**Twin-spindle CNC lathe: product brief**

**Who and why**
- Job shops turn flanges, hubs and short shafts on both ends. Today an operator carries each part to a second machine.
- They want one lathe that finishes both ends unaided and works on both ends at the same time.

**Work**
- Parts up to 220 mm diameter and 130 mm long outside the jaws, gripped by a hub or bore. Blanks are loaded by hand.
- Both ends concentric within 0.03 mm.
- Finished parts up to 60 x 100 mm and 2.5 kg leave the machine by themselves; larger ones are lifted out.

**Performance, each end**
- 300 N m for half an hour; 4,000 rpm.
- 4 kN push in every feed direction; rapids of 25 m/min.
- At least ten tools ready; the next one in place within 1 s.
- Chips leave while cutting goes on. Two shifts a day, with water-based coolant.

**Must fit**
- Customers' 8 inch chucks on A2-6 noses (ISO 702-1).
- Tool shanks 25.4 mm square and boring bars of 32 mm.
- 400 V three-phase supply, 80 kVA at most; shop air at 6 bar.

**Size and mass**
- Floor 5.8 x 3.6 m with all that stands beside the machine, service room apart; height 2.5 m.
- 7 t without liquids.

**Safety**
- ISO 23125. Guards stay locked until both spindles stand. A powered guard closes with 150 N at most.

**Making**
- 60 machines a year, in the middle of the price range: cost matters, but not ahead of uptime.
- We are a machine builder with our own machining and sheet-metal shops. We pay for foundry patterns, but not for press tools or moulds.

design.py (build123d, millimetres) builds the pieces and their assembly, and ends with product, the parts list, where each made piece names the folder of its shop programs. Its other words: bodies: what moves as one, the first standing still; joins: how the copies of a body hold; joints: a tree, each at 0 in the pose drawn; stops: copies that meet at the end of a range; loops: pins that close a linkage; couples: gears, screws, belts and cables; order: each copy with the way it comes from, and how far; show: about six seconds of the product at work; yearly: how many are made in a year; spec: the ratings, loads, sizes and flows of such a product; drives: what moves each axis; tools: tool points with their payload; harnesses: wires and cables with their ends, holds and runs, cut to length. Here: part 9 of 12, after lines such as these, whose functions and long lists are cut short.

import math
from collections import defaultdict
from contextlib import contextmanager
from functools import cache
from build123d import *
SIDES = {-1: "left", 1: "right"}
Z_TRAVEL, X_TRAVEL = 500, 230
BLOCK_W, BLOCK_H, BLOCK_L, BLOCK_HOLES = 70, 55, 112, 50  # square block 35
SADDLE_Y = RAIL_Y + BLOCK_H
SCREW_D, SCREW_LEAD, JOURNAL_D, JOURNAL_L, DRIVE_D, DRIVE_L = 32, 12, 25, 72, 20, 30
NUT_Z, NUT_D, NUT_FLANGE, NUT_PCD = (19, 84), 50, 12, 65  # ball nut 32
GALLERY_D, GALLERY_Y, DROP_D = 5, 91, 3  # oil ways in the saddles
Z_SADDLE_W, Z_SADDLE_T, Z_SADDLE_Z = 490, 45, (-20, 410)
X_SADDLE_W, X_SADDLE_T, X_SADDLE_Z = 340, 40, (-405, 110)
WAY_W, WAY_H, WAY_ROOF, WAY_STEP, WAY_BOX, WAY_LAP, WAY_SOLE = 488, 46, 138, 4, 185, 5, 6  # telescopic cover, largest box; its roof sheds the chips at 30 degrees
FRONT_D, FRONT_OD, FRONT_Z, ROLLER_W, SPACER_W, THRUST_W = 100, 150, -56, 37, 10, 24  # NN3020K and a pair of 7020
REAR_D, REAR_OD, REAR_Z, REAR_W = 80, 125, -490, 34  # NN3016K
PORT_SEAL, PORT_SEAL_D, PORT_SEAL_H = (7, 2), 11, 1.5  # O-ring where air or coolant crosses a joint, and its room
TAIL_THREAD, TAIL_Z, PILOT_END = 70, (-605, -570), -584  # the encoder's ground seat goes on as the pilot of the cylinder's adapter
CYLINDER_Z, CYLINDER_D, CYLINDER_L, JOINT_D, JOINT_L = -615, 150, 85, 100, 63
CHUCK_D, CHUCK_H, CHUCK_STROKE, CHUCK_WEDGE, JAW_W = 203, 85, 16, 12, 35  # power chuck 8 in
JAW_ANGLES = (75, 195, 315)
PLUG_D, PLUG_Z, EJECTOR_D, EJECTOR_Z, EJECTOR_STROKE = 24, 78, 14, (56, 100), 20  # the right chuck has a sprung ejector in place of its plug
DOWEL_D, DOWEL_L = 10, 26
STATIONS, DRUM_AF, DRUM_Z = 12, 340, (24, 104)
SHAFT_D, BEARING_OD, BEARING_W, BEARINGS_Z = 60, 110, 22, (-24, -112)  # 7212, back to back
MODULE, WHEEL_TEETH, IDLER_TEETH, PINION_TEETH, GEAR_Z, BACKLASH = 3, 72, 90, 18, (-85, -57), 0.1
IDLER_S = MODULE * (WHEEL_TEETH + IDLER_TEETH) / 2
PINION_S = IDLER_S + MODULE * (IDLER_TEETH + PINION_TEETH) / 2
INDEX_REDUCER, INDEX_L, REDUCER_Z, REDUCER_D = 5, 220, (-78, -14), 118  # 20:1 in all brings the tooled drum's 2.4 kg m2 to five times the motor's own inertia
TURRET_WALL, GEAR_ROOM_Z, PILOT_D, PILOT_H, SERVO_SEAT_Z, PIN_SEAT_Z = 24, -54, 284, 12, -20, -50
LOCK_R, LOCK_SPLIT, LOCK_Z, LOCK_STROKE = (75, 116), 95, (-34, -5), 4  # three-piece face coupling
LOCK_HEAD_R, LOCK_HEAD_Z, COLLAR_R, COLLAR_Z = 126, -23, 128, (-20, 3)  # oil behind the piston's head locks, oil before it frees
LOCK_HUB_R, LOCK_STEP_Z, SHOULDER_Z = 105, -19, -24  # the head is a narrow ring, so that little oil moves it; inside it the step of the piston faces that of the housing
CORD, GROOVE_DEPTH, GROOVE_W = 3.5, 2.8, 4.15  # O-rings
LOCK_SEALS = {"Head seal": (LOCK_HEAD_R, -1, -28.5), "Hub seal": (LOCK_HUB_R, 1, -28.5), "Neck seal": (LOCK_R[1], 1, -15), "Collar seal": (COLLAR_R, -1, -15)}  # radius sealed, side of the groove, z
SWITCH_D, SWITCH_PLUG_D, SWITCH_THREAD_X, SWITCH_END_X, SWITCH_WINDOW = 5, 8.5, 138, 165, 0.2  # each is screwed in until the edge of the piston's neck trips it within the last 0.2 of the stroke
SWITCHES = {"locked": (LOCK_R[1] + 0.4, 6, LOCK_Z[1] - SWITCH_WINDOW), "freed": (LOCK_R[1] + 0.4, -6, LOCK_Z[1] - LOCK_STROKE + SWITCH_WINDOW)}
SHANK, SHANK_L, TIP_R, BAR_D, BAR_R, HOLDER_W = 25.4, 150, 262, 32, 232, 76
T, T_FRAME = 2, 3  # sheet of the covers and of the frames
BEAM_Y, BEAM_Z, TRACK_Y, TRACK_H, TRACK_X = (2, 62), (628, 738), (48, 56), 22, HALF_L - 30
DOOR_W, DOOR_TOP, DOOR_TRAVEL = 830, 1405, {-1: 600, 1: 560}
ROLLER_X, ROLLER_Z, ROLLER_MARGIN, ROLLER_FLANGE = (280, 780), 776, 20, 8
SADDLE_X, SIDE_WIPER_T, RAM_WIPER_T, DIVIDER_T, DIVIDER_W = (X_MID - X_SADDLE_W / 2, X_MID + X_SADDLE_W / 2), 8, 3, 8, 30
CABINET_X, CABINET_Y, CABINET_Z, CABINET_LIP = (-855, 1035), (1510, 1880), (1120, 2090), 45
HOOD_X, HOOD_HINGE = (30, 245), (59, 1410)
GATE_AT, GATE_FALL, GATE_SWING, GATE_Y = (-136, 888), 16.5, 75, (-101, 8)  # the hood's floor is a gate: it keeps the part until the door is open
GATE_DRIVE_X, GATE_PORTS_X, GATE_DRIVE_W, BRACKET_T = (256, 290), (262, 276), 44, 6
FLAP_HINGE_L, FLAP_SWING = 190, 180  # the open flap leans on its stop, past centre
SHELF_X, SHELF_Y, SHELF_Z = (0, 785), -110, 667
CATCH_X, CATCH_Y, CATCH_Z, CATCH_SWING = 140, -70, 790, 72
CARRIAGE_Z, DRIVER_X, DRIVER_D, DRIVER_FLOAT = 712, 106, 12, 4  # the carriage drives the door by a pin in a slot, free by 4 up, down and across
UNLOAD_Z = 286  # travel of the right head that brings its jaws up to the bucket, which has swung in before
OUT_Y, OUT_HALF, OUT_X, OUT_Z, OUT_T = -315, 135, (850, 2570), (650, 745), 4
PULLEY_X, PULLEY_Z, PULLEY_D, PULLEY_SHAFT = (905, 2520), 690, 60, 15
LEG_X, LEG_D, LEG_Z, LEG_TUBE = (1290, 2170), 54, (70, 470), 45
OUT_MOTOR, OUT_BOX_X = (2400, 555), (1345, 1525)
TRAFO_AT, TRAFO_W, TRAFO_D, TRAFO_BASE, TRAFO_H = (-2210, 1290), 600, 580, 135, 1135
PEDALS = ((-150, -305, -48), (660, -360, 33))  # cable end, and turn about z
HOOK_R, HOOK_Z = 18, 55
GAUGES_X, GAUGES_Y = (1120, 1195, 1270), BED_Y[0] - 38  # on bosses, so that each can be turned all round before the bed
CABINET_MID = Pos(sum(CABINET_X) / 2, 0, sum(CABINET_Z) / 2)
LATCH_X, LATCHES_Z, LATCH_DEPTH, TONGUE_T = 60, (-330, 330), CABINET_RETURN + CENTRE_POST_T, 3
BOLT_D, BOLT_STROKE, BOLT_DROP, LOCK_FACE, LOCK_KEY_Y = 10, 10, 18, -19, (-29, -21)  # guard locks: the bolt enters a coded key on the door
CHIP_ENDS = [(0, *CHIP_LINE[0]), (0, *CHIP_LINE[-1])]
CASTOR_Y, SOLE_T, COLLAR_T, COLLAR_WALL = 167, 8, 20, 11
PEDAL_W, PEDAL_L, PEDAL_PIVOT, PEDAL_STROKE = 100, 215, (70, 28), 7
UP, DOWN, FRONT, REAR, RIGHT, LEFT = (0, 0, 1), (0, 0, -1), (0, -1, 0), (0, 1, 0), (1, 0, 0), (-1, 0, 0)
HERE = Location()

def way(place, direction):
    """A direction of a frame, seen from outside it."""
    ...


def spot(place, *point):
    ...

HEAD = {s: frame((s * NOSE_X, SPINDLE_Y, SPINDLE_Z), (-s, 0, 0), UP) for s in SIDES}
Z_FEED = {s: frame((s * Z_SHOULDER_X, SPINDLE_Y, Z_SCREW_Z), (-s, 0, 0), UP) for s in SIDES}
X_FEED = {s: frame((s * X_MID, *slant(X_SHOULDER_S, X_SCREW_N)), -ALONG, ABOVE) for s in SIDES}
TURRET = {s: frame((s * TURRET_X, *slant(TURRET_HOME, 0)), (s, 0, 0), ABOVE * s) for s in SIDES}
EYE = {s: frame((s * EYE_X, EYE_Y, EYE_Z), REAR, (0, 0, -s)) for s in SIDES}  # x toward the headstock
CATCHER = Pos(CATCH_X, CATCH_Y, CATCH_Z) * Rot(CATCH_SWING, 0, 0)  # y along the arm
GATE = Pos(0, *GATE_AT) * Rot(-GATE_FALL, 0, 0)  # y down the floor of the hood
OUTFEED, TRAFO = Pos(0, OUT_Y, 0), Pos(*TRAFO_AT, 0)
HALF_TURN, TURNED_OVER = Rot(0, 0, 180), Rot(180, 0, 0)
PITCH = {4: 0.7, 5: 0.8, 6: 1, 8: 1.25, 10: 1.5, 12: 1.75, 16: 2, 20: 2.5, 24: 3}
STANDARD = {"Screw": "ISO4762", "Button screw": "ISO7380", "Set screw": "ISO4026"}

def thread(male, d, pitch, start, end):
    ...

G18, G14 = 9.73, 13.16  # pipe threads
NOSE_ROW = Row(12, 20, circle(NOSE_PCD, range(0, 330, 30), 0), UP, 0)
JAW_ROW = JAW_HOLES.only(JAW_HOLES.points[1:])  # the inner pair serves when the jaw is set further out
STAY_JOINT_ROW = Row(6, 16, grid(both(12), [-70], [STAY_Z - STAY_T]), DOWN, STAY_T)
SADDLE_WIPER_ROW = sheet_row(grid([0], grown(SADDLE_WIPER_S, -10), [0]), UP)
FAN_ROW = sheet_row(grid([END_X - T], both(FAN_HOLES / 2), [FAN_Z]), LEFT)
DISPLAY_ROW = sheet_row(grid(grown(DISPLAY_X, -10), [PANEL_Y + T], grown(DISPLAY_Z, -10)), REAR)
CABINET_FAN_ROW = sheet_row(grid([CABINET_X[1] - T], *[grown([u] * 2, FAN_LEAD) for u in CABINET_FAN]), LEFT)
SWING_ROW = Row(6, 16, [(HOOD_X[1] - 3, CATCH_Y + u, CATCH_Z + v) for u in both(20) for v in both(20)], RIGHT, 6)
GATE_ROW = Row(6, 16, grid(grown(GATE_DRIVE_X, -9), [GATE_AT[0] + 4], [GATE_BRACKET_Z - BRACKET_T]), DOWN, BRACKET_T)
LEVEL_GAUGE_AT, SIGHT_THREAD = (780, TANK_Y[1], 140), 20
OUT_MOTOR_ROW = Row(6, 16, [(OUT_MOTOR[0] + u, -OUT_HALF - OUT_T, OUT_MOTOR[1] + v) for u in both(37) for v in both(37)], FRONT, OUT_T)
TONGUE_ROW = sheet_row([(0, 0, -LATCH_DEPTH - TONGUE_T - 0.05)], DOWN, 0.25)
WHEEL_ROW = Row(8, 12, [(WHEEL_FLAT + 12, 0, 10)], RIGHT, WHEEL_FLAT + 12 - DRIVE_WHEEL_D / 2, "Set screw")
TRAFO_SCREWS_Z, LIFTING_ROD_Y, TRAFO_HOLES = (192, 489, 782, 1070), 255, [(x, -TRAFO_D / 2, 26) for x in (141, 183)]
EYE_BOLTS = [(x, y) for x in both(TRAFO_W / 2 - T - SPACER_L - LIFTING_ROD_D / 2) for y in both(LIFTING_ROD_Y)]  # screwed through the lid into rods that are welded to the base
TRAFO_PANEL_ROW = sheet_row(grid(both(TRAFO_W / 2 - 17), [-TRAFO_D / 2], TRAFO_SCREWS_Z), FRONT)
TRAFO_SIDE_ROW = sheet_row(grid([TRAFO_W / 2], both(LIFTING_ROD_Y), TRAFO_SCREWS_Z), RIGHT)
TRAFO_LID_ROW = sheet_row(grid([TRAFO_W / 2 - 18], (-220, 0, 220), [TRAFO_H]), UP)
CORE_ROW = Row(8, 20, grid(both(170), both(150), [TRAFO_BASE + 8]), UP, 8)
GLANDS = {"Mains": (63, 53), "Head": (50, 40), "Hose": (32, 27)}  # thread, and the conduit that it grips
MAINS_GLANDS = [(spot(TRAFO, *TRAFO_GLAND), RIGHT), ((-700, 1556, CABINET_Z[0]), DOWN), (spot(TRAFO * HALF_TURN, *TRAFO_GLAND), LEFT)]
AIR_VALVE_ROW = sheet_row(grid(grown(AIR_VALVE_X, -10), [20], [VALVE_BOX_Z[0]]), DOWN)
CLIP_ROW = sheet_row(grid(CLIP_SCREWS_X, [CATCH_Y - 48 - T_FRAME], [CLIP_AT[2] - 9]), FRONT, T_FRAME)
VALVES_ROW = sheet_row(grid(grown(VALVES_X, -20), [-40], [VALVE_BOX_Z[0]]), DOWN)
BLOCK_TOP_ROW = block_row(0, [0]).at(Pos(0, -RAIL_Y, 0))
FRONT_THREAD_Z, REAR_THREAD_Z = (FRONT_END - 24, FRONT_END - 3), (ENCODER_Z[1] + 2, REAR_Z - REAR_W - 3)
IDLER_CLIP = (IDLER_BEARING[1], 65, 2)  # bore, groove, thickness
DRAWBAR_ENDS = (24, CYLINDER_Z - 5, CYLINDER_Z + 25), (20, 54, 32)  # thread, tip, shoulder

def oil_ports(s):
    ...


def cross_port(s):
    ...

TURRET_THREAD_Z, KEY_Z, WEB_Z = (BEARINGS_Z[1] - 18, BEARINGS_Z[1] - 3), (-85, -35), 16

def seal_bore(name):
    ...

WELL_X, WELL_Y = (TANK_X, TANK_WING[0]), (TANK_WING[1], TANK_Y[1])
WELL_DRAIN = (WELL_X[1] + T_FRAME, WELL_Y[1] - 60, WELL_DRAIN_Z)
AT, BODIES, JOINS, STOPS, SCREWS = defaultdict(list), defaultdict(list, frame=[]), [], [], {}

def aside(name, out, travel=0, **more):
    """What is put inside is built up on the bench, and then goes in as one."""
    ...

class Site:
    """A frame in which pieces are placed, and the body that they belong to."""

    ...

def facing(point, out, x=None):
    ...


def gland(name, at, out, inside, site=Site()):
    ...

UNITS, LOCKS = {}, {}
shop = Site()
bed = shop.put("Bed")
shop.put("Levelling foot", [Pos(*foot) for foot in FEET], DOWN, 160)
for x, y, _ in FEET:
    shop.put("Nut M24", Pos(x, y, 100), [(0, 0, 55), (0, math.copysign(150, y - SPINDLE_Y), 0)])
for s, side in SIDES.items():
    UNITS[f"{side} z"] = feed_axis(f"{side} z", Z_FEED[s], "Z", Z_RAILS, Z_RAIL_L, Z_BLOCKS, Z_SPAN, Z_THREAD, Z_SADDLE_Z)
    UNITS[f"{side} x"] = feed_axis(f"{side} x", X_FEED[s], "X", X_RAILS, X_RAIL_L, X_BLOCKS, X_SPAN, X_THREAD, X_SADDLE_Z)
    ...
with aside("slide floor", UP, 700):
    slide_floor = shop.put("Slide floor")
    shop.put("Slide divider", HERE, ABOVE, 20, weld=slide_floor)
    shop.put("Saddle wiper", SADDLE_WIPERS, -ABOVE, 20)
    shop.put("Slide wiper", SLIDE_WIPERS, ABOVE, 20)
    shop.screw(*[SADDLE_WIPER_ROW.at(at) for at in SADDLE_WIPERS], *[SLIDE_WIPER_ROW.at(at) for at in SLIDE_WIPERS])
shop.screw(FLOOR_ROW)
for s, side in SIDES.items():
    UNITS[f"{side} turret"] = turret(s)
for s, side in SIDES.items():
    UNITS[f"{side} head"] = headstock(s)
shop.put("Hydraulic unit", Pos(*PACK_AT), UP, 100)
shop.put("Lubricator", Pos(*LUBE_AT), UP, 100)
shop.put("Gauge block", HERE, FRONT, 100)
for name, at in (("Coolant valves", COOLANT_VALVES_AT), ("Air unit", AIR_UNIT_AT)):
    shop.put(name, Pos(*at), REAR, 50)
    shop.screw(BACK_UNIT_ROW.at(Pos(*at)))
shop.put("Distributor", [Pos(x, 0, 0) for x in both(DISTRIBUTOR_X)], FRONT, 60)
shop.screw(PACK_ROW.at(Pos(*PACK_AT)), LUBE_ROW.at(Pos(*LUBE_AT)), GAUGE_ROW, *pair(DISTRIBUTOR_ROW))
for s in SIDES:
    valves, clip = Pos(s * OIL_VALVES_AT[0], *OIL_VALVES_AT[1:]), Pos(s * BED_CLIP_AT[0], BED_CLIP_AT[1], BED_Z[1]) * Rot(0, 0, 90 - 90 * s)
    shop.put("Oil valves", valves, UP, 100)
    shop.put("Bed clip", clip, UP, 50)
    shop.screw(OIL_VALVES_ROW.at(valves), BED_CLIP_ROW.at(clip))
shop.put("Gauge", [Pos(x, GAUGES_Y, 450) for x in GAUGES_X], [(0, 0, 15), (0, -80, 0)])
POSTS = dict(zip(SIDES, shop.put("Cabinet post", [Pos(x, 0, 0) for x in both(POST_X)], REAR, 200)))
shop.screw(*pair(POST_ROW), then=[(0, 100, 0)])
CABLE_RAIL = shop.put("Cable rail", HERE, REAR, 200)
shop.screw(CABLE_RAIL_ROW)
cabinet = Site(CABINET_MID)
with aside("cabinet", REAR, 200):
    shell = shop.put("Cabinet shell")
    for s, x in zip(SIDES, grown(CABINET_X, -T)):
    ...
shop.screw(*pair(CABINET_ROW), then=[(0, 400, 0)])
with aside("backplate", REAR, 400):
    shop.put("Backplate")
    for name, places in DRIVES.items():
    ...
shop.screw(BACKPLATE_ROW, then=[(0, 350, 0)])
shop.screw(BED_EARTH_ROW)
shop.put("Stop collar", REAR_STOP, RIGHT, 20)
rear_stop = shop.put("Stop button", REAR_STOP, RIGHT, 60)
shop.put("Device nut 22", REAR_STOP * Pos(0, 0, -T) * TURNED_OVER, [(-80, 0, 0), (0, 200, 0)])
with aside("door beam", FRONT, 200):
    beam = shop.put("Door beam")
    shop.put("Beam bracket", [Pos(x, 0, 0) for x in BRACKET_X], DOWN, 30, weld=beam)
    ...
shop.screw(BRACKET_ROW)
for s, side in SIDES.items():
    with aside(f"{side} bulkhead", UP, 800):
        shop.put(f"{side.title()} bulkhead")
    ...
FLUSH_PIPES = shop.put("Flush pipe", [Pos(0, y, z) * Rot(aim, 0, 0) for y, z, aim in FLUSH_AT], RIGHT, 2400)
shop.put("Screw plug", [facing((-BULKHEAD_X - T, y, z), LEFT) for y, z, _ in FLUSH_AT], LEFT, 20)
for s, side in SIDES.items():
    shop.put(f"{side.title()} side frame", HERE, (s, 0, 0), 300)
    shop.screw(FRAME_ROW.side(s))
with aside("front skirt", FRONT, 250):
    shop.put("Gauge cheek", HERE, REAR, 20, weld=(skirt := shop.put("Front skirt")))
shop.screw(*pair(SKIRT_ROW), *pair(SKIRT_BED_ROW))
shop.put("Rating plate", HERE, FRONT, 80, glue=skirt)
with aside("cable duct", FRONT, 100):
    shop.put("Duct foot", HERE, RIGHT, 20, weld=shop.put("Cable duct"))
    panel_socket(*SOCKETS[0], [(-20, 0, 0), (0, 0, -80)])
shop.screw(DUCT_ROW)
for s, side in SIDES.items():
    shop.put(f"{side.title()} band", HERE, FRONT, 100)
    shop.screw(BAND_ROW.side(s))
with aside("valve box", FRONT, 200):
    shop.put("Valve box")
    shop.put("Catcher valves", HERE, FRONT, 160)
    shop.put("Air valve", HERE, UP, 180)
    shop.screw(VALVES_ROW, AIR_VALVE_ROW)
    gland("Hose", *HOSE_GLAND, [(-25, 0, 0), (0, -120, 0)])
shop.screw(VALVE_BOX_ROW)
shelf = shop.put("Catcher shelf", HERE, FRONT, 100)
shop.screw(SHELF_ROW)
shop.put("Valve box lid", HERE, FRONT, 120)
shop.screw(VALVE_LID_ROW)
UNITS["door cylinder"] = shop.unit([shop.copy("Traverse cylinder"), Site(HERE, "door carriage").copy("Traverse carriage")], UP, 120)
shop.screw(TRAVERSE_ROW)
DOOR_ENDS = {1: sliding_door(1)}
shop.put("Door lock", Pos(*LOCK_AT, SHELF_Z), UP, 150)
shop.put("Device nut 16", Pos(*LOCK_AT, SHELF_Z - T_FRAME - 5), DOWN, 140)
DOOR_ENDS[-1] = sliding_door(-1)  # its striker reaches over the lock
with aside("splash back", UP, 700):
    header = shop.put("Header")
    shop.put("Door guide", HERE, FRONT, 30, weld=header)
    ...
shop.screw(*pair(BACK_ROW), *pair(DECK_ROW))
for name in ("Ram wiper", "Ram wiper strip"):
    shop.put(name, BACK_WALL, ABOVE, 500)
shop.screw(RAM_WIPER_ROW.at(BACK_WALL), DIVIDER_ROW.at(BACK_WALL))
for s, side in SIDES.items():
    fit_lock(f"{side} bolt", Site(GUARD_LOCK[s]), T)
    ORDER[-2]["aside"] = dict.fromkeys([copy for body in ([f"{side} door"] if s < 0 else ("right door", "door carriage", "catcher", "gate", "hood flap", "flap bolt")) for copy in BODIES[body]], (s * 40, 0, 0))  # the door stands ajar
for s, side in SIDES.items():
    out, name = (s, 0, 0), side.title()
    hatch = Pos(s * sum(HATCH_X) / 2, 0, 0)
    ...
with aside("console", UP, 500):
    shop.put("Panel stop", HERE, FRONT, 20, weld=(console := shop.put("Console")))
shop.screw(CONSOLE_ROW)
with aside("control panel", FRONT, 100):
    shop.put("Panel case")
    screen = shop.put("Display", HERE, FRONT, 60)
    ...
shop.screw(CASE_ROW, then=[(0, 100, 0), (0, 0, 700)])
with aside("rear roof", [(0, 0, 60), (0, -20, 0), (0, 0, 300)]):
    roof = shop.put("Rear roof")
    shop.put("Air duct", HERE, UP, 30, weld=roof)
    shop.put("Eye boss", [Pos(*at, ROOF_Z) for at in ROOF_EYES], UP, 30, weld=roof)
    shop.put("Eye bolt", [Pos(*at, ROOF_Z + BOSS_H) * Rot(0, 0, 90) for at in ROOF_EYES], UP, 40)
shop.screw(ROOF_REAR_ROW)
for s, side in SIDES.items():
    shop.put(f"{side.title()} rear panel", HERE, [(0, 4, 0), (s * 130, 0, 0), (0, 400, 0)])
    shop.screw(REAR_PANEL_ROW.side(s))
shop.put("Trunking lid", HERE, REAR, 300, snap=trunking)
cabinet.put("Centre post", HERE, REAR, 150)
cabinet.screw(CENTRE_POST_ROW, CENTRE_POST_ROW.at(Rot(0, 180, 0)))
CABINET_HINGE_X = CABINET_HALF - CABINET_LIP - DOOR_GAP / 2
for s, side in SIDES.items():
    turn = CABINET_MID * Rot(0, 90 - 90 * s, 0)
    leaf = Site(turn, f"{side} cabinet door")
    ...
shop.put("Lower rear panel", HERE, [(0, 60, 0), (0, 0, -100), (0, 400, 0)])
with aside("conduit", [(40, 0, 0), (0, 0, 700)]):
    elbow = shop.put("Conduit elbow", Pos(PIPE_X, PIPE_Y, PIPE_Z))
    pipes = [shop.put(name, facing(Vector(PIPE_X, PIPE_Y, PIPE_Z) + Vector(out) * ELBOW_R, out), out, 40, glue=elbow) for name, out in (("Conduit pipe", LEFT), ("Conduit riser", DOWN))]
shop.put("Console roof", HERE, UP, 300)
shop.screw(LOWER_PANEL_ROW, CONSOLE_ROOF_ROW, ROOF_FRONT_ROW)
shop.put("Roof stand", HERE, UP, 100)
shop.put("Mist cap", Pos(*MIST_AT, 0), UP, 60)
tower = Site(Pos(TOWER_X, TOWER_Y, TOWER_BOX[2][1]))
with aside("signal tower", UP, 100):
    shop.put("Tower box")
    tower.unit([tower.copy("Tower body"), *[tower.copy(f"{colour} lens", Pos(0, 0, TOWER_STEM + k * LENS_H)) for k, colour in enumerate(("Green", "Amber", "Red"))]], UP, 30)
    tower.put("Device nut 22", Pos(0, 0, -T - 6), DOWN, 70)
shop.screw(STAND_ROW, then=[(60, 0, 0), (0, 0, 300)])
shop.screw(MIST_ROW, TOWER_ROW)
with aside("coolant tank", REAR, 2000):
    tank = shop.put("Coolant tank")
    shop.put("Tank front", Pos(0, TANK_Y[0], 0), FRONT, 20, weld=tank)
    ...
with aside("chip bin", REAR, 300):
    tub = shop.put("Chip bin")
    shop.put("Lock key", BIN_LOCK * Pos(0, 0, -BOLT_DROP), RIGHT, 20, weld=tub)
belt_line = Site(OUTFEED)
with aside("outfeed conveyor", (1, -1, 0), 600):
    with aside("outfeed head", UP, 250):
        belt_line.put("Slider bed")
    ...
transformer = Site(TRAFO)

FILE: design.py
with aside("transformer", LEFT, 300):
    base = transformer.put("Transformer base")
    for x, y in EYE_BOLTS:
        rod, s = transformer.put("Lifting rod", Pos(x, y, 0), UP, 20, weld=base), math.copysign(1, x)
        transformer.put("Guard spacer", [facing((s * (TRAFO_W / 2 - T), y, z), (-s, 0, 0)) for z in TRAFO_SCREWS_Z], (s, 0, 0), 20, weld=rod)
    for turn, out in ((HERE, RIGHT), (HALF_TURN, LEFT)):
        transformer.put("Transformer side", turn, out, 60)
        transformer.screw(TRAFO_SIDE_ROW.at(turn))
    transformer.put("Transformer core", HERE, UP, TRAFO_H)
    transformer.screw(CORE_ROW)
    for (at, out), s in zip(MAINS_GLANDS[::2], (1, -1)):
        gland("Mains", at, out, [(-s * 110, 0, 0), (0, -s * 200, 0)])
    for turn, out in ((HERE, FRONT), (HALF_TURN, REAR)):
        transformer.put("Transformer panel", turn, out, 30)
        transformer.screw(TRAFO_PANEL_ROW.at(turn))
    transformer.put("Transformer lid", HERE, UP, 80)
    transformer.put("Eye bolt", [Pos(x, y, TRAFO_H) * Rot(0, 0, 45) for x, y in EYE_BOLTS], UP, 40)
    transformer.screw(TRAFO_LID_ROW, TRAFO_LID_ROW.at(HALF_TURN))
PEDAL = {s: Pos(x, y, 0) * Rot(0, 0, turn) for s, (x, y, turn) in zip(SIDES, PEDALS)}
for s, side in SIDES.items():
    UNITS[f"{side} pedal"] = shop.unit([Site(PEDAL[s]).copy("Pedal housing"), Site(PEDAL[s], f"{side} pedal").copy("Pedal treadle")], FRONT, 300)


# ================================================================ product
BLUE, GREY, SLATE, DARK, BLACK, BEIGE = "#2c69a3 paint", "#bfb9ae paint", "#5a5c5f paint", "#38393b paint", "#1d1d1f paint", "#bdb59f paint"
STEEL, GROUND, BLACKENED, STAINLESS = "steel", "ground steel", "blackened steel", "stainless steel"
SHEET, PLATE, IRON, ALLOY = "steel DC01", "mild steel S235", "cast iron GJL-300", "alloy steel 42CrMo4"
PIECES = {}


def made(material, finish, *names, **more):
    PIECES.update({name: {"folder": name.lower().replace(" ", "_"), "material": material, "finish": finish, **more} for name in names})


def handed(*names):
    return [f"{side} {name}" for name in names for side in ("Left", "Right")]


def bought(unit, material, finish, threads=None, **grams):
    """The parts of one bought unit, each with its grams; threads by part."""
    for key, mass in grams.items():
        name = key.replace("_", " ")
        PIECES[name] = {"bought": unit, "material": material, "finish": finish, "grams": mass, **({"threads": threads[name]} if threads and name in threads else {})}


def male(d, pitch, start, end):
    return [thread(True, d, pitch, start, end)]


def female(d, pitch, start, end):
    return [thread(False, d, pitch, start, end)]


made(IRON, DARK, "Bed")
made(IRON, SLATE, "Headstock", "Turret lid", "Rear cover")
for name, z in (("Z saddle", Z_SADDLE_Z[0]), ("X saddle", X_SADDLE_Z[0])):
    made(IRON, GREY, name, threads=female(G18, 0.907, (0, GALLERY_Y, z), (0, GALLERY_Y, z + 10)))
for s, name in zip(SIDES, handed("turret housing")):
    mouth, across, *_ = cross_port(s)
    made(IRON, SLATE, name, threads=[thread(False, SWITCH_D, 0.5, (COLLAR_R, *at[1:]), (SWITCH_THREAD_X, *at[1:])) for at in SWITCHES.values()] + female(G14, 1.337, mouth, mouth + across * 13)
         + [thread(False, d, pitch, at, at + inward * TURRET_WALL) for at, inward, d, pitch in oil_ports(s)])
made(PLATE, BLACKENED, "Motor plate", "Joint stay")
made(PLATE, DARK, "Roller pad", "Door striker", "Catcher bracket", "Catcher arm", "Bucket", "Bucket end", "Gate", "Gate shaft", "Gate lug", "Gate bracket", *handed("window rim"))
made("steel C45", GROUND, "Labyrinth cap", "Bearing sleeve", "Inner spacer", "Outer spacer", "Front set ring", "Rear set ring", "Rear labyrinth", "Fitting ring", "Drive button", "Idler pin", "Head pulley")
made("steel C45", STEEL, "Tail pulley", "Tail axle")
made(ALLOY, GROUND, "Spindle", threads=male(FRONT_D, 2, *FRONT_THREAD_Z) + male(REAR_D, 2, *REAR_THREAD_Z) + male(TAIL_THREAD, 2, TAIL_Z[0], PILOT_END - 3) + NOSE_ROW.threads())
made("steel C45", BLACKENED, "Cylinder adapter", threads=female(TAIL_THREAD, 2, TAIL_Z[0] + 1, PILOT_END - 2))
made(ALLOY, STEEL, "Drawbar", threads=[thread(True, d, PITCH[d], tip, shoulder) for d, tip, shoulder in DRAWBAR_ENDS])
made(ALLOY, GROUND, "Turret shaft", threads=male(SHAFT_D, 2, *TURRET_THREAD_Z))
made(ALLOY, STEEL, "Drum", "Lock collar")
made(ALLOY, BLACKENED, "Turning holder", "Boring holder")
made("case-hardening steel 16MnCr5", GROUND, "Top jaw", "Index wheel", "Idler", "Pinion")
made("nitriding steel 31CrMoV9", STEEL, "Lock piston", "Fixed ring", "Drum ring")
made("bronze CuSn12", "bronze", "Coolant bush", "Take up block")
made("rubber PU", "black rubber", "Cowl wiper", "Ram wiper", "Door wiper")
made("aluminium 6061-T6", "aluminium", "Setter bracket", "Setter hub", "Setter arm", "Setter lid")
made("stainless steel 304", STAINLESS, "Setter guard", "Slide floor", "Slide divider", "Flush pipe", "Splash back", *handed("ram guard"), "Ram guard front", "Turret hood", "Turret hood cheek")
made("stainless steel 304", "chrome", "Hood handle", "Panel handle")
made(PLATE, BLACK, "Door handle", "Leg collar", "Leg post")
made(PLATE, STEEL, "Door track")
made(PLATE, "#5d5c58 paint", "Chain arm")
made(PLATE, BLUE, *handed("side frame"), "Door beam", "Beam bracket", "Catcher shelf", "Roof stand", "Coolant tank", "Tank front", "Tank back", "Tank nose", "Tank nose end", "Tank lug", "Tank skid",
     "Chip side", "Chip pan", "Chip cover", "Chip track", "Chip shoe", "Upper chip shoe", "Take up lug", "Chip hub",
     "Outfeed side", "Slider bed", "Outfeed yoke", "Outfeed end", "Outfeed motor plate", "Leg sole", "Leg gusset", "Leg", "Leg tie", "Transformer base")
made(SHEET, BLUE, *handed("band"), "Front skirt", "Cable duct", "Duct foot", "End cover", *handed("end cheek"), "Vent box", "Valve box", "Valve box lid", "Drive guard", "Outfeed hood", "Outfeed hood side", "Outfeed chute",
     "Outfeed box", "Outfeed box back", "Outfeed box lid", "Transformer side", "Transformer panel", "Transformer lid")
made(SHEET, GREY, "Slope cover", "Rear screen", *handed("end wall", "upper cover", "rear panel"), "Door guide", "Cover rim", "Hatch", "Hatch frame", "Upper end", "Lower rear panel", "Console", "Panel stop", "Console roof", "Tower box", "Mist cap", "Drip tray")
made(PLATE, GREY, "Header", "Cabinet post")
made(PLATE, DARK, "Door kerb", "Door liner")
made(SHEET, BLACK, "Chip hopper", "Hopper cheek", "Tail guard")
made("stainless steel 304", STAINLESS, "Cowl wiper strip", "Ram wiper strip", "Door wiper strip")
made(PLATE, BLUE, "Guard spacer")
made(SHEET, BEIGE, "Cabinet shell", "Servo pocket", "Cabinet lid", "Cabinet floor", "Cabinet door", "Rear roof", "Air duct")
made(PLATE, BLUE, "Lifting rod")
made(PLATE, BLUE, "Pump lid", threads=female(G14, 1.337, WELL_DRAIN, (WELL_X[1], *WELL_DRAIN[1:])))
made(PLATE, BEIGE, "Cabinet upright", "Centre post", "Eye boss", "Hoist socket")
made(SHEET, DARK, *handed("door", "window frame", "bulkhead"), "Cowl", "Door rib", "Arm guard", "Hood floor", "Hood base", "Hood cheek", "Hood flap", "Hood side", "Hood chute", "Cowl front", "Front apron", "Gauge cheek", "Panel case", "Switch plate")
made(PLATE, BLUE, "Pump well", threads=female(SIGHT_THREAD, 1, LEVEL_GAUGE_AT, Vector(LEVEL_GAUGE_AT) + Vector(FRONT) * T_FRAME))
made(PLATE, BLACK, "Mist collar")
made("structural steel S355", STEEL, "Chip sprocket", "Chip tail shaft", "Chip head shaft")
made("galvanised steel DX51D", "zinc steel", "Latch tongue", "Cable rail", "Backplate")
made("PC", "clear", *handed("window"), "Hood pane")
made("aluminium 5052-H32", "#e2471d paint", "Name plate")
made("aluminium 5052-H32", "aluminium", "Rating plate")
made("PVC", "white plastic", "Conduit pipe", "Conduit riser")
made("FR4", "green plastic", "Switch board")
made("foam", "black foam", "Filter mat", "Cabinet filter")

PIECES.update({name: {"bought": f"{STANDARD[row.kind]} M{row.d}x{row.length}", "finish": BLACKENED} for name, row in SCREWS.items()})
PIECES.update({name: {"bought": f"ORING {seal_bore(name)}x{CORD}"} for name in LOCK_SEALS})
PIECES.update({f"Nut M{d}": {"bought": f"ISO4032 M{d}"} for d in (10, 24)})
bought("levelling foot M24, sole 130", "steel", BLACKENED, {"Levelling foot": male(24, 3, 28, 135)}, Levelling_foot=2400)
BLOCK_THREADS = [thread(False, 8, 1.25, (p.X, BLOCK_H, p.Z), (p.X, BLOCK_H - 14, p.Z)) for p in BLOCK_TOP_ROW.points[:4]]
bought("profile rail 35, cut to length, with two square blocks, 49.5 kN", "bearing steel", GROUND, {"Rail block": BLOCK_THREADS}, Z_rail=6050, X_rail=4540, Rail_block=1450)
JOURNAL_THREAD = male(JOURNAL_D, 1.5, -JOURNAL_L, -56)
bought(f"ball screw and nut {SCREW_D} x {SCREW_LEAD}, ground, 48 kN", "bearing steel", "bright steel", {"Z ball screw": JOURNAL_THREAD, "X ball screw": JOURNAL_THREAD}, Z_ball_screw=4000, X_ball_screw=2450, Ball_nut=830)
bought("fixed ball screw support 25, block 106 x 80, axis 48 high, with a preloaded pair of thrust bearings and their lock nut", "steel C45", BLACKENED, {"Fixed support bearings": female(JOURNAL_D, 1.5, -70, -58)},
       Fixed_support=1994, Fixed_support_bearings=287)
bought("free screw support BF25, block 106 x 80, axis 48 high", "steel C45", BLACKENED, Free_support=1272, Free_support_bearing=134)
for key, d, pitch, width, mass in (("Front_lock_nut", FRONT_D, 2, 22, 720), ("Rear_lock_nut", REAR_D, 2, 18, 440), ("Turret_lock_nut", SHAFT_D, 2, 16, 270)):
    bought(f"precision lock nut M{d} x {pitch}, radial screws", "alloy steel", BLACKENED, {key.replace("_", " "): female(d, pitch, 0, width)}, **{key: mass})
bought("bellows coupling 60 N m, 66 x 83, clamp hubs 24 and 20", "aluminium", "aluminium", Coupling=560)
bought("AC servo motor 130 flange, 3 kW at 2000 rpm, up to 3000 rpm, absolute encoder, on X with a brake", "aluminium and steel", BLACK, Z_servo=9930, X_servo=11940, Servo_shaft=740)
bought(f"geared AC servo motor 1 kW at 2000 rpm, rotor 12 kg cm2, absolute encoder, planetary stage {INDEX_REDUCER}:1, 130 flange, keyed shaft", "aluminium and steel", BLACK, Index_servo=9600, Index_servo_shaft=750)
bought("screw plug G1/4 with sealing ring", "steel", "zinc steel", {"Screw plug": male(G14, 1.337, -10, 0)}, Screw_plug=27)
bought("telescopic way cover 488 x 184 with a gable roof, four boxes on a scissor linkage, travel 500", "mild steel S235", STEEL, Way_cover_a=2550, Way_cover_b=3150, Way_cover_c=3000, Way_cover_d=3700)
bought("way wiper 25 x 5, PU lip in a stainless carrier, cut to length and drilled", "rubber PU", "black rubber", Slide_wiper=140)
bought("double-lip way wiper 20 x 8, PU on a steel bar, cut to length and tapped", "steel and rubber", "black rubber", {"Saddle wiper": SADDLE_WIPER_ROW.threads(SIDE_WIPER_T)}, Saddle_wiper=340)
bought("cylindrical roller bearing NN3020K, 100 x 150 x 37, bore tapered 1:12, 151 kN", "bearing steel 100Cr6", GROUND, Front_roller_outer=950, Front_roller_inner=1250)
bought("angular contact bearing 7020, 100 x 150 x 24, 15 deg, P4", "bearing steel 100Cr6", GROUND, Front_thrust_outer=585, Front_thrust_inner=715)
bought("cylindrical roller bearing NN3016K, 80 x 125 x 34, bore tapered 1:12, 119 kN", "bearing steel 100Cr6", GROUND, Rear_roller_outer=650, Rear_roller_inner=850)
bought("angular contact bearing 7212, 60 x 110 x 22, 40 deg", "bearing steel 100Cr6", GROUND, Turret_bearing_outer=374, Turret_bearing_inner=457)
bought("double-row angular contact bearing 3206, 30 x 62 x 24", "bearing steel 100Cr6", GROUND, Idler_bearing_outer=130, Idler_bearing_inner=160)
bought("built-in spindle motor 200 V, 11 kW (15 kW and 334 N m for 30 minutes), 4750 rpm, with water jacket and O-rings", "electrical steel and copper", STEEL, Stator=52000, Rotor=24000)
bought("magnetic ring encoder 110, 256 teeth, with scanning head", "steel", STEEL, Encoder_ring=510, Encoder_head=90)
bought("rotary hydraulic chuck cylinder 105 x 16, closed centre, 40 bar, with check valves and two stroke switches", "aluminium and steel", "aluminium",
       {"Chuck piston": female(24, 3, CYLINDER_Z - 10, CYLINDER_Z + 25), "Rotary joint": STAY_JOINT_ROW.threads()}, Chuck_cylinder=4200, Chuck_piston=2000, Rotary_joint=1300)
bought("power chuck 8 in, three jaws, closed centre, A2-6, 5000 rpm", "alloy steel", GROUND, {"Chuck wedge": female(20, 2.5, 32, 56), "Chuck body": female(PLUG_D, 1.5, PLUG_Z, CHUCK_H), "Master jaw": JAW_ROW.threads()}, Chuck_body=15500, Chuck_wedge=1000, Master_jaw=520)
bought("screw plug M24 x 1.5", "steel", GROUND, {"Chuck plug": male(PLUG_D, 1.5, PLUG_Z + 0.5, CHUCK_H)}, Chuck_plug=20)
bought("spring part ejector M24 x 1.5, stroke 20, 40 to 90 N", "alloy steel", BLACKENED, {"Ejector": male(PLUG_D, 1.5, PLUG_Z + 0.5, CHUCK_H)}, Ejector=75, Ejector_plunger=35)
bought("sealed ball bearing 6004-2RS, 20 x 42 x 12", "bearing steel 100Cr6", GROUND, Setter_bearing_outer=32, Setter_bearing_inner=37)
bought(f"hardened dowel pin {DOWEL_D} x {DOWEL_L}, m6", "bearing steel 100Cr6", GROUND, Dowel=16)
bought("geared motor 24 V 20 W, 12 N m, quarter turn, hollow shaft, with a sprung output and a self-locking worm that keep it pressed on a stop", "aluminium and steel", "aluminium", Setter_motor=1300, Setter_shaft=450)
bought("tool setting probe 24 V, cube stylus 10", "stainless steel", STAINLESS, Setter_probe=195)
bought("parallel key 18 x 11 x 50", "steel C45", STEEL, Turret_key=70)
bought("turning tool 25.4 square x 150 with CNMG 12 insert", "alloy steel", BLACKENED, Turning_tool=740)
bought("boring bar 32 with CNMG 12 insert", "alloy steel", STEEL, Boring_bar=980)
bought("hydraulic power unit 200 V 1.5 kW, 35 bar, variable pump to 20 L/min on rubber mounts, tank 20 L, drain cooler", "steel", GREY, Hydraulic_unit=48000)
bought("way lubricator 200 V 25 W, 2 L, with float and pressure switch", "plastic and steel", "#d8cfa8 plastic", Lubricator=3000)
bought("hydraulic manifold with three reducing valves, 5 to 35 bar", "steel", DARK, {"Gauge block": [thread(False, 13.16, 1.337, (x, GAUGES_Y, 450), (x, GAUGES_Y, 436)) for x in GAUGES_X]}, Gauge_block=9000)
bought("pressure gauge 63, 0 to 60 bar, G1/4 below", "stainless steel", "white paint", {"Gauge": male(13.16, 1.337, -12, 0)}, Gauge=200)
bought("machine lamp LED 70 x 370, 12 W, 24 V, IP67", "aluminium and glass", "white plastic", Work_lamp=800)
bought("fan 172 x 150 x 55, 200 V 45 W, with wire finger guard", "aluminium", BLACK, {"Spindle fan": FAN_ROW.threads()}, Spindle_fan=1185)
bought("rubber buffer 16 x 18, stud M5", "rubber", "black rubber", {"Door buffer": male(5, 0.8, -T, 0)}, Door_buffer=8)
bought("grooved track roller 48 on ball bearing, stud M8", "steel", STEEL, {"Door roller": male(8, 1.25, -6, 0)}, Door_roller=150)
bought("guide roller 24 on ball bearing, stud M10", "steel", BLACKENED, {"Guide roller": male(10, 1.5, -13, 0)}, Guide_roller=50)
bought("weld-on hinge 190 with a stop at 180 degrees", "mild steel S235", BLACK, Flap_hinge_fixed_leaf=260, Flap_hinge_moving_leaf=150)
bought("air cylinder 16 x 25 with guided locking pin 10, spring return, nose M16", "stainless steel", BLACKENED, {"Door lock": male(16, 1, -16, 0)}, Door_lock=220)
bought("rodless air cylinder 25 x 560 with guide, end cushions and driver pin", "aluminium", DARK, Traverse_cylinder=2300, Traverse_carriage=650)
bought("hydraulic vane actuator, 60 N m at 35 bar, 90 degrees, with end stops that are set to 72", "steel", BLACKENED, {"Swing actuator": SWING_ROW.threads()}, Swing_actuator=2100, Swing_shaft=240)
bought("CNC display 12 inch with soft keys, 24 V 30 W", "plastic", "#2a2a2c plastic", {"Display": DISPLAY_ROW.threads()}, Display=2600)
bought("cover glass 235 x 165 x 2", "glass", "#4b4b4e paint", Display_glass=200)
bought("CNC keyboard 24 V 3 W", "plastic", "#59595b plastic", Keyboard=1300)
bought("CNC keyboard 24 V 3 W", "silicone", "#cfd2c8 plastic", Key_mat=90)
for colour, finish in (("white", "white plastic"), ("red", "#b3202a plastic"), ("black", "black plastic")):
    bought(f"push button 16 with solder pins, {colour}, 24 V", "plastic", finish, {f"{colour.title()} button": male(16, 1, -14, 0)}, **{f"{colour.title()}_button": 12})
for key, unit, finish, d, mass in (("Selector", "rotary code switch 16, five contacts, up to 24 positions, 24 V", "black plastic", 16, 30), ("Small_selector", "rotary code switch 16, five contacts, up to 24 positions, short lever, 24 V", "black plastic", 16, 22),
                                   ("Key_switch", "key switch 16, two positions, 24 V", "chrome", 16, 35), ("Stop_button", "emergency stop 22, mushroom 40, two contacts, 24 V", "#b3202a plastic", 22, 70),
                                   ("Handwheel", "handwheel pulse generator 80, 100 steps, 5 V", "aluminium", 22, 280), ("Main_switch", "lockable operating handle 22 for the main breaker", "#b3202a plastic", 22, 160)):
    bought(unit, "plastic", finish, {key.replace("_", " "): male(d, 1, -14, 0)}, **{key: mass})
bought("quarter-turn cabinet lock 22 for a double-bit key", "zinc", "black plastic", {"Cabinet lock": male(22, 1, -14, 0), "Cabinet latch": TONGUE_ROW.threads()}, Cabinet_lock=65, Cabinet_latch=18)
bought("guard lock with solenoid actuator 24 V 6 W, sprung bolt 10, 10 kN, reads a coded key, two safety outputs, nose M16", "zinc and steel", "#b3202a paint", {"Guard lock": male(16, 1, 0, 12)}, Guard_lock=330, Guard_bolt=22)
bought("coded key for a guard lock, in a weld-on holder", "mild steel S235", DARK, Lock_key=35)
bought("toughened glass pane 230 x 330 x 4", "glass", "clear", Window_glass=760)
bought("safety edge switch 15 x 25, NBR, self-adhesive, 24 V, with end resistor and lead, formed to the door", "rubber NBR", "black rubber", Door_edge=330)
bought("safety edge switch 11 x 8, NBR, self-adhesive, 24 V, with end resistor and lead", "rubber NBR", "black rubber", Cover_edge=90)
bought("hydraulic vane actuator, 8 N m at 35 bar, hollow shaft 16 with clamp hub, end stops that are set to 75 degrees", "steel", BLACKENED, {"Gate actuator": GATE_ROW.threads(11)}, Gate_actuator=400, Gate_rotor=70)
bought("elbow for PVC conduit 42", "PVC", "white plastic", Conduit_elbow=90)
bought("emergency stop legend plate 70", "plastic", "#e5d233 plastic", Stop_collar=5)
bought("panel nut M16 x 1", "plastic", "black plastic", {"Device nut 16": female(16, 1, 0, 5)}, Device_nut_16=2)
bought("panel nut M22 x 1", "plastic", "black plastic", {"Device nut 22": female(22, 1, 0, 6)}, Device_nut_22=3)
TOWER = "light tower 50 mm, 3 segments, LED 24 V 6 W"
bought(TOWER, "plastic", "#d6c9a8 plastic", {"Tower body": male(22, 1, -14, 0)}, Tower_body=260)
for key, finish in (("Green_lens", "#1f9a62 plastic"), ("Amber_lens", "#e8861a plastic"), ("Red_lens", "#c0281e plastic")):
    bought(TOWER, "plastic", finish, **{key: 40})
bought("eye bolt M12", "steel", BLACKENED, {"Eye bolt": male(12, 1.75, -20, 0)}, Eye_bolt=180)
for key, unit, mass in (("Supply_unit", "regenerative supply unit 200 V 37 kW with line contactor", 11000), ("Spindle_drive", "spindle drive 200 V 15 kW", 9500), ("Servo_drive", "servo drive for three axes, 200 V 3 x 3 kW", 13000),
                        ("Control_unit", "CNC unit with PLC, 24 V 80 W", 4000), ("Main_breaker", "moulded-case breaker 3-pole 200 A with side shaft", 1900),
                        ("Control_breaker", "circuit breaker 3-pole 25 A for rail TS 35", 350), ("Control_supply", "power supply 200 V to 24 V 20 A for rail TS 35", 1000), ("Safety_relay", "safety relay 24 V with eight two-channel inputs and a standstill monitor, for rail TS 35", 300),
                        ("Terminal_strip", "terminal strip with fuses and interface relays for rail TS 35", 800), ("Motor_starter", "motor starter 200 V, contactor with overload relay, coil 24 V, for rail TS 35", 500)):
    bought(unit, "steel and plastic", "#4a4c50 paint", **{key: mass})
bought("top-hat rail TS 35 x 7.5", "galvanised steel", "zinc steel", Din_rail=190)
bought("slotted wiring duct 60 x 100", "PVC", "grey plastic", Trunking=700)
bought("lid for wiring duct 60", "PVC", "grey plastic", Trunking_lid=210)
bought("self-adhesive foam strip 10 x 4.5, EPDM", "foam", "black foam", Door_gasket=25)
bought("weld-on earthing point 40 x 24 with its terminal", "mild steel S235", STEEL, Earth_stud=30)
bought("enclosure fan 250 x 250 in a surface hood, 200 V 85 W, 400 m3/h at 100 Pa, IP54", "plastic", "grey plastic", {"Cabinet fan": CABINET_FAN_ROW.threads()}, Cabinet_fan=3200)
bought("earth bar 30 x 5 x 200 with four terminals to 70 mm2", "copper", "copper", Earth_bar=480)
bought("coolant immersion pump 63 L/min, 160 deep, 180 W, 200 V", "cast iron", GREY, Coolant_pump=9000)
bought("hinged slat chain for chips, pitch 31.75, 702 wide, with side wings and cleats 25 high", "steel", BLACKENED, Chip_belt=68000)
bought("flanged bush 30 x 38, bronze", "sintered bronze", "bronze", Chip_bush=25)
bought("worm gear motor 200 V 0.2 kW, 5 rpm, 180 N m, hollow shaft 30 with key, torque limiter", "aluminium and steel", BLUE, Chip_gear_motor=12000, Chip_gear_output=700)
bought("edge trim for 4 mm plate", "rubber", "black rubber", Edge_strip=150)
bought("edge trim for 2 mm sheet", "rubber", "black rubber", Hood_trim=20)
bought("flanged bush 15 x 21, bronze", "sintered bronze", "bronze", Pulley_bush=12)
bought("flanged bush 20 x 26 x 20, bronze", "sintered bronze", "bronze", Tail_bush=40)
bought("elastic oil-proof conveyor belt 246 x 2, closed in place by a hinge splice", "rubber", "#5c5852 rubber", Outfeed_belt=2000)
bought("timing belt 515-5M, 15 wide", "rubber", "black rubber", Drive_belt=40)
bought("timing pulley 5M, 31 teeth, bore 15", "aluminium", "aluminium", {"Drive wheel": WHEEL_ROW.threads()}, Drive_wheel=95)
bought("gear motor 200 V 40 W, 30 rpm, 9 N m, flange 90", "aluminium and steel", BLACK, {"Outfeed motor": OUT_MOTOR_ROW.threads()}, Outfeed_motor=3700, Outfeed_motor_shaft=200)
bought("swivel castor 50 x 18, stem M10, 40 kg", "steel and rubber", "zinc steel", {"Castor": male(10, 1.5, LEG_Z[0] - SOLE_T, LEG_Z[0] - SOLE_T + 32)}, Castor=220)
bought("three-phase autotransformer 65 kVA, 400 to 200 V, core and coils", "electrical steel and copper", "#6b4a2b paint", Transformer_core=210000)
for (key, (d, bore)), mass in zip(GLANDS.items(), ((75, 6), (45, 5), (22, 3), (32, 4))):
    bought(f"conduit fitting M{d} x 1.5 for conduit {bore}", "plastic", "black plastic", {f"{key} gland": male(d, 1.5, -14, 0)}, **{f"{key}_gland": mass[0]})
    bought(f"lock nut M{d} x 1.5, nylon", "plastic", "black plastic", {f"{key} gland nut": female(d, 1.5, 0, 6)}, **{f"{key}_gland_nut": mass[1]})
bought("cable entry plate for a cabinet's floor, with twelve grommets, 7 to 16", "plastic", "grey plastic", Cable_entry=900)
bought("oil manifold with two solenoid valves 24 V 30 W, and a water block with two quick couplings and a flow switch", "steel", BLACKENED, Oil_valves=9000)
bought("floor clip for conduit 40", "plastic", "black plastic", Bed_clip=18)
bought("metering junction for way oil, three outlets, stud G1/8", "brass", "brass", {"Oil junction": male(G18, 0.907, -8, 0)}, Oil_junction=90)
bought("ring buffer 62 x 40 x 18 for ball screws", "rubber PU", "#c9a23c rubber", Screw_buffer=36)
bought("manifold with two coolant solenoid valves 24 V 10 W", "brass", "brass", Coolant_valves=2200)
bought("air filter and regulator with pressure switch 24 V, G1/4, 4.9 bar", "aluminium and plastic", "aluminium", Air_unit=900)
bought("sight glass M20 x 1", "brass and glass", "brass", {"Sight glass": male(SIGHT_THREAD, 1, -9, 0)}, Sight_glass=35)
bought("lift-out coolant screen 590 x 176, mesh 0.5, with cover and grip", "stainless steel", STAINLESS, Pump_screen=2600)
bought("steel chip bin 58 L with a grip", "mild steel S235", BLUE, Chip_bin=14300)
bought("inductive switch M5 x 0.5, 24 V, range 0.8, repeats within 0.01, with lead", "stainless steel", STAINLESS, {"Lock switch": male(SWITCH_D, 0.5, 0, 28)}, Lock_switch=12)
bought("rotary shaft seal 190 x 210 x 8, NBR", "rubber NBR", "black rubber", Lip_seal=70)
bought("end cap 110 x 12, NBR on steel", "steel and rubber", "black rubber", End_cap=110)
bought("O-ring {} x {}, NBR".format(*PORT_SEAL), "rubber NBR", "black rubber", Port_seal=0.1)
bought(f"bore circlip DIN 472 {IDLER_CLIP[0]} x {IDLER_CLIP[2]}", "spring steel", BLACKENED, Idler_circlip=11)
PIECES["Idler circlip"]["flexible"] = True
bought("air valve block 24 V 8 W: regulator, a 5/2 valve and a 3/2 valve", "aluminium", "aluminium", {"Air valve": AIR_VALVE_ROW.threads()}, Air_valve=600)
bought("conduit clip 27 on a strap", "plastic", "black plastic", {"Hose clip": CLIP_ROW.threads()}, Hose_clip=70)
bought("manifold with two solenoid valves 24 V 20 W", "aluminium and steel", "aluminium", {"Catcher valves": VALVES_ROW.threads()}, Catcher_valves=4500)
bought("panel socket M12 power, 4 pins, 250 V", "brass", "chrome", {"Panel socket": male(16, 1, -12, 0)}, Panel_socket=28)
bought("sensor distributor 24 V with M12 sockets", "plastic", "black plastic", Distributor=170)
bought("guarded foot switch 24 V, spring return", "aluminium", "#34372c paint", Pedal_housing=1100, Pedal_treadle=250)

JOINTS, COUPLES, LOOPS, DRIVEN, TOOLS = [], [], [], [], []


def joint(name, kind, on, place, axis, span=None, moves=None, **more):
    JOINTS.append({"name": name, "type": kind, "on": on, "moves": moves or name, "at": tuple(place.position), "axis": tuple(way(place, axis)), **({"range": span} if span else {}), **more})


def drive(name, by, rated, peak, speed, brake=False):
    DRIVEN.append({"joint": name, "by": by, "rated": round(rated), "peak": round(peak), "speed": speed, "brake": brake})


SERVO_RATED, SERVO_PEAK = 14.33, 43  # N m
SPINDLE_RATED, SPINDLE_PEAK = 245, 334  # N m
THRUST = 2 * math.pi * 0.9 * 1000 / SCREW_LEAD  # N for each N m
INDEX_RATED, INDEX_PEAK, INDEX_RATIO = 4.8, 14.3, INDEX_REDUCER * WHEEL_TEETH / PINION_TEETH  # N m at the motor
OIL_BAR, DOOR_BAR = 35, 2.5

DOOR_FORCE = DOOR_BAR / 10 * math.pi / 4 * 25**2  # under the 150 N that a door may close with
DRAW_FORCE = OIL_BAR / 10 * math.pi / 4 * (105**2 - 45**2)
LOCK_FORCE = OIL_BAR / 10 * math.pi * (LOCK_HEAD_R**2 - LOCK_HUB_R**2)
JAW_STROKE = round(CHUCK_STROKE * math.tan(math.radians(CHUCK_WEDGE)), 2)
for s, side in SIDES.items():
    head, tools = UNITS[f"{side} head"], UNITS[f"{side} turret"]
    for axis, place, travel, speed in (("z", Z_FEED[s], Z_TRAVEL, 550), ("x", X_FEED[s], X_TRAVEL, 508)):
        name = f"{side} {axis}"
        joint(name, "slide", "frame", place * Pos(0, SADDLE_Y, NUT_Z[1]), UP, [0, travel], f"{name} slide")
        joint(f"{name} screw", "hinge", "frame", place, DOWN)
        COUPLES.append({"follows": f"{name} screw", "drive": name, "ratio": 360 / SCREW_LEAD, "between": UNITS[name]["screw"], "unit": True})
        drive(name, UNITS[name]["motor"], SERVO_RATED * THRUST, SERVO_PEAK * THRUST, speed, axis == "x")
    boxes = UNITS[f"{side} way cover"]
    for k, box in ((1, "b"), (2, "c")):
        joint(f"{side} way cover {box}", "slide", "frame", Z_FEED[s] * Pos(0, WAY_H, Z_SADDLE_Z[1] + k * WAY_BOX), UP, [0, Z_TRAVEL * (3 - k) / 3])
        COUPLES.append({"follows": f"{side} way cover {box}", "drive": f"{side} z", "ratio": (3 - k) / 3, "between": [boxes[k], boxes[0]], "unit": True})
    joint(f"{side} spindle", "hinge", f"{side} z slide", HEAD[s], UP)
    drive(f"{side} spindle", head["motor"], SPINDLE_RATED, SPINDLE_PEAK, 4750 * 6)
    joint(f"{side} chuck", "slide", f"{side} spindle", HEAD[s], DOWN, [0, CHUCK_STROKE], f"{side} drawbar")
    drive(f"{side} chuck", head["cylinder"], DRAW_FORCE, DRAW_FORCE, 18)
    for k, angle in enumerate(JAW_ANGLES):
        jaw = HEAD[s] * Rot(0, 0, angle)
        joint(f"{side} jaw {k + 1}", "slide", f"{side} spindle", jaw * Pos(70, 0, 63), LEFT, [0, JAW_STROKE])
        LOOPS.append({"between": [f"{side} drawbar", f"{side} jaw {k + 1}"], "type": "slot", "at": spot(jaw, HOOK_R, 0, HOOK_Z), "axis": tuple(way(jaw, REAR)), "along": tuple(way(jaw * Rot(0, -CHUCK_WEDGE, 0), UP))})
    joint(f"{side} setter", "hinge", f"{side} z slide", EYE[s], (0, 0, -s), [0, 90])
    drive(f"{side} setter", head["setter"], 12, 20, 45, True)
    joint(f"{side} lock", "slide", f"{side} x slide", TURRET[s] * Pos(0, 0, LOCK_Z[0]), DOWN, [0, LOCK_STROKE])
    drive(f"{side} lock", tools["lock"], LOCK_FORCE, LOCK_FORCE, 15)  # with both lock strokes, one station takes 0.7 s and six take 1 s
    joint(f"{side} turret", "hinge", f"{side} x slide", TURRET[s], UP, None, f"{side} drum", after={f"{side} lock": LOCK_STROKE})
    joint(f"{side} idler", "hinge", f"{side} x slide", TURRET[s] * Pos(IDLER_S, 0, sum(GEAR_Z) / 2), UP)
    joint(f"{side} pinion", "hinge", f"{side} x slide", TURRET[s] * Pos(PINION_S, 0, 0), UP)
    wheel, idler, pinion = tools["gears"]
    COUPLES += [{"follows": f"{side} idler", "drive": f"{side} turret", "ratio": -WHEEL_TEETH / IDLER_TEETH, "between": [idler, wheel]},
                {"follows": f"{side} pinion", "drive": f"{side} idler", "ratio": -IDLER_TEETH / PINION_TEETH, "between": [pinion, idler]}]
    drive(f"{side} turret", tools["motor"], INDEX_RATED * INDEX_RATIO * 0.9, INDEX_PEAK * INDEX_RATIO * 0.9, 540)
    TOOLS += [{"on": head["chuck"][0], "at": spot(HEAD[s], 0, 0, CHUCK_H + 75), "payload_kg": 60}, {"on": tools["drum"], "at": spot(TURRET[s], -TIP_R, 0, DRUM_Z[1]), "payload_kg": 5}]
    joint(f"{side} door", "slide", "frame", Pos(s * DOOR_W / 2, sum(TRACK_Y) / 2, ROLLER_Z), (s, 0, 0), [0, DOOR_TRAVEL[s]], after={f"{side} bolt": BOLT_STROKE}, **({"holds_by": "hand"} if s < 0 else {}))
    latches = {f"{side} cabinet latch {k + 1}": z for k, z in enumerate(LATCHES_Z)}
    joint(f"{side} cabinet door", "hinge", "frame", CABINET_MID * Pos(s * CABINET_HINGE_X, CABINET_Y[1] + 5, 0), (0, 0, -s), [0, FLAP_SWING], holds_by="hand", after=dict.fromkeys(latches, 90))
    for name, z in latches.items():
        joint(name, "hinge", f"{side} cabinet door", CABINET_MID * Pos(s * LATCH_X, CABINET_Y[1], s * z), REAR, holds_by=UNITS[name])
    joint(f"{side} pedal", "hinge", "frame", PEDAL[s] * Pos(0, *PEDAL_PIVOT), LEFT, [0, PEDAL_STROKE], holds_by=UNITS[f"{side} pedal"])
joint("door carriage", "slide", "frame", Pos(DRIVER_X, CATCH_Y, SHELF_Z + 20), RIGHT, [0, DOOR_TRAVEL[1]])
LOOPS.append({"type": "slot", "between": ["right door", "door carriage"], "at": (DRIVER_X, CATCH_Y, CARRIAGE_Z + BRACKET_T / 2), "axis": UP, "along": REAR})
drive("right door", UNITS["door cylinder"], DOOR_FORCE, DOOR_FORCE, 300)
joint("hood flap", "hinge", "right door", Pos(CATCH_X, *HOOD_HINGE), LEFT, [0, FLAP_SWING], holds_by="hand", after={"flap bolt": BOLT_STROKE})
for name, (site, unit) in LOCKS.items():
    joint(name, "slide", site.body, site.place * Pos(0, 0, -BOLT_DROP), REAR, [0, BOLT_STROKE])
    drive(name, unit, 8, 15, 100)
joint("gate", "hinge", "right door", GATE * Pos(CATCH_X, 0, 0), RIGHT, [0, GATE_SWING])
drive("gate", UNITS["gate"], 8, 8, 150)
joint("ejector", "slide", "right spindle", HEAD[1] * Pos(0, 0, EJECTOR_Z[1]), DOWN, [0, EJECTOR_STROKE], holds_by=UNITS["ejector"])
STOPS += [{"joint": "ejector", "at": at, "between": UNITS["ejector"]} for at in (0, EJECTOR_STROKE)]
joint("catcher", "hinge", "right door", CATCHER, LEFT, [0, CATCH_SWING])
drive("catcher", UNITS["catcher"], 60, 60, 90)
TOOLS.append({"on": "Bucket-1", "at": spot(CATCHER, 0, 490, 100), "payload_kg": 3})
for end, at in zip(("tail", "head"), CHIP_ENDS):
    joint(f"chip {end}", "hinge", "frame", Pos(*at), LEFT)
for end, x in zip(("tail", "head"), PULLEY_X):
    joint(f"outfeed {end}", "hinge", "frame", OUTFEED * Pos(x, 0, PULLEY_Z), REAR)
joint("outfeed motor", "hinge", "frame", OUTFEED * Pos(OUT_MOTOR[0], -OUT_HALF, OUT_MOTOR[1]), REAR)
COUPLES += [*[{"follows": "chip tail", "drive": "chip head", "between": list(sprockets), "belt": chip_belt} for sprockets in zip(idlers, wheels)],
            {"follows": "outfeed head", "drive": "outfeed motor", "between": DRIVE_WHEELS[::-1], "belt": drive_belt},
            {"follows": "outfeed tail", "drive": "outfeed head", "between": PULLEYS, "belt": outfeed_belt}]
drive("chip head", UNITS["chip conveyor"], 180, 270, 30)
drive("outfeed motor", UNITS["outfeed"], 9, 14, 180)

SHOW = [
    {"move": {"left bolt": BOLT_STROKE, "right bolt": BOLT_STROKE}, "seconds": 0.1},
    {"move": {"left door": DOOR_TRAVEL[-1], "right door": DOOR_TRAVEL[1]}, "seconds": 1},
    {"move": {"left chuck": CHUCK_STROKE, "right chuck": CHUCK_STROKE, "left lock": LOCK_STROKE, "right lock": LOCK_STROKE}, "seconds": 0.3},
    {"move": {"left turret": 60, "right turret": 60}, "seconds": 0.6},
    {"move": {"left lock": 0, "right lock": 0}, "seconds": 0.2},
    {"move": {"left x": 150, "right x": 150, "left z": 150, "right z": 150, "left spindle": 720, "right spindle": 720}, "seconds": 0.9},
    {"move": {"left z": 235, "right z": 235, "left spindle": 1800, "right spindle": 1800, "chip head": 90}, "seconds": 1, "steady": True},
    {"move": {"left x": 0, "right x": 0}, "seconds": 0.5},
    {"move": {"left z": 450, "right z": 450, "left spindle": 2520, "right spindle": 2520}, "seconds": 0.8},
    {"move": {"left chuck": 0, "ejector": EJECTOR_STROKE}, "seconds": 0.2},
    {"move": {"left z": 0, "right z": 0, "right door": 0}, "seconds": 0.7},
    {"move": {"catcher": CATCH_SWING, "left setter": 90}, "seconds": 0.5},
    {"move": {"right z": UNLOAD_Z}, "seconds": 0.4},
    {"move": {"right chuck": 0, "ejector": 0}, "seconds": 0.2},
    {"move": {"right z": 0}, "seconds": 0.3},
    {"move": {"catcher": 0, "left setter": 0}, "seconds": 0.5},
    {"move": {"right door": DOOR_TRAVEL[1]}, "seconds": 0.6},
    {"move": {"gate": GATE_SWING, "outfeed motor": 360}, "seconds": 0.5},
]


def end(on, by, at, out, **more):
    return {"on": on, "by": by, "at": tuple(at), "out": tuple(out), **more}


def port(on, kind, at, out, depth=0, **more):
    """A hose's fitting is screwed so deep into its port; a switch comes with its lead."""
    return end(on, "lead" if kind[2] else "fitting", Vector(at) - Vector(out).normalized() * depth, out, **more)


def at_manifold(on, kind, at, out):
    return end(on, "M8 4", at, out, fitted_in_place=True) if kind[2] else port(on, kind, at, out)


def tied(to, at, along, **more):
    return {"tie": to, "at": tuple(at), "along": tuple(along), **more}


def ties(name, to, lane, *others, **more):
    """The holds of a lane, all on one copy or each on its own."""
    return {f"{name} {k + 1}": tied((to, *others)[k] if others else to, p + lane.out * (lane.d / 2 + 0.3), lane.along, **more) for k, p in enumerate(lane.points)}


def hold(by, at, along):
    return {"by": by, "at": tuple(at), "along": tuple(along)}


def in_gland(at, out):
    return hold(UNITS[at], Vector(at) + Vector(out) * 10, out)
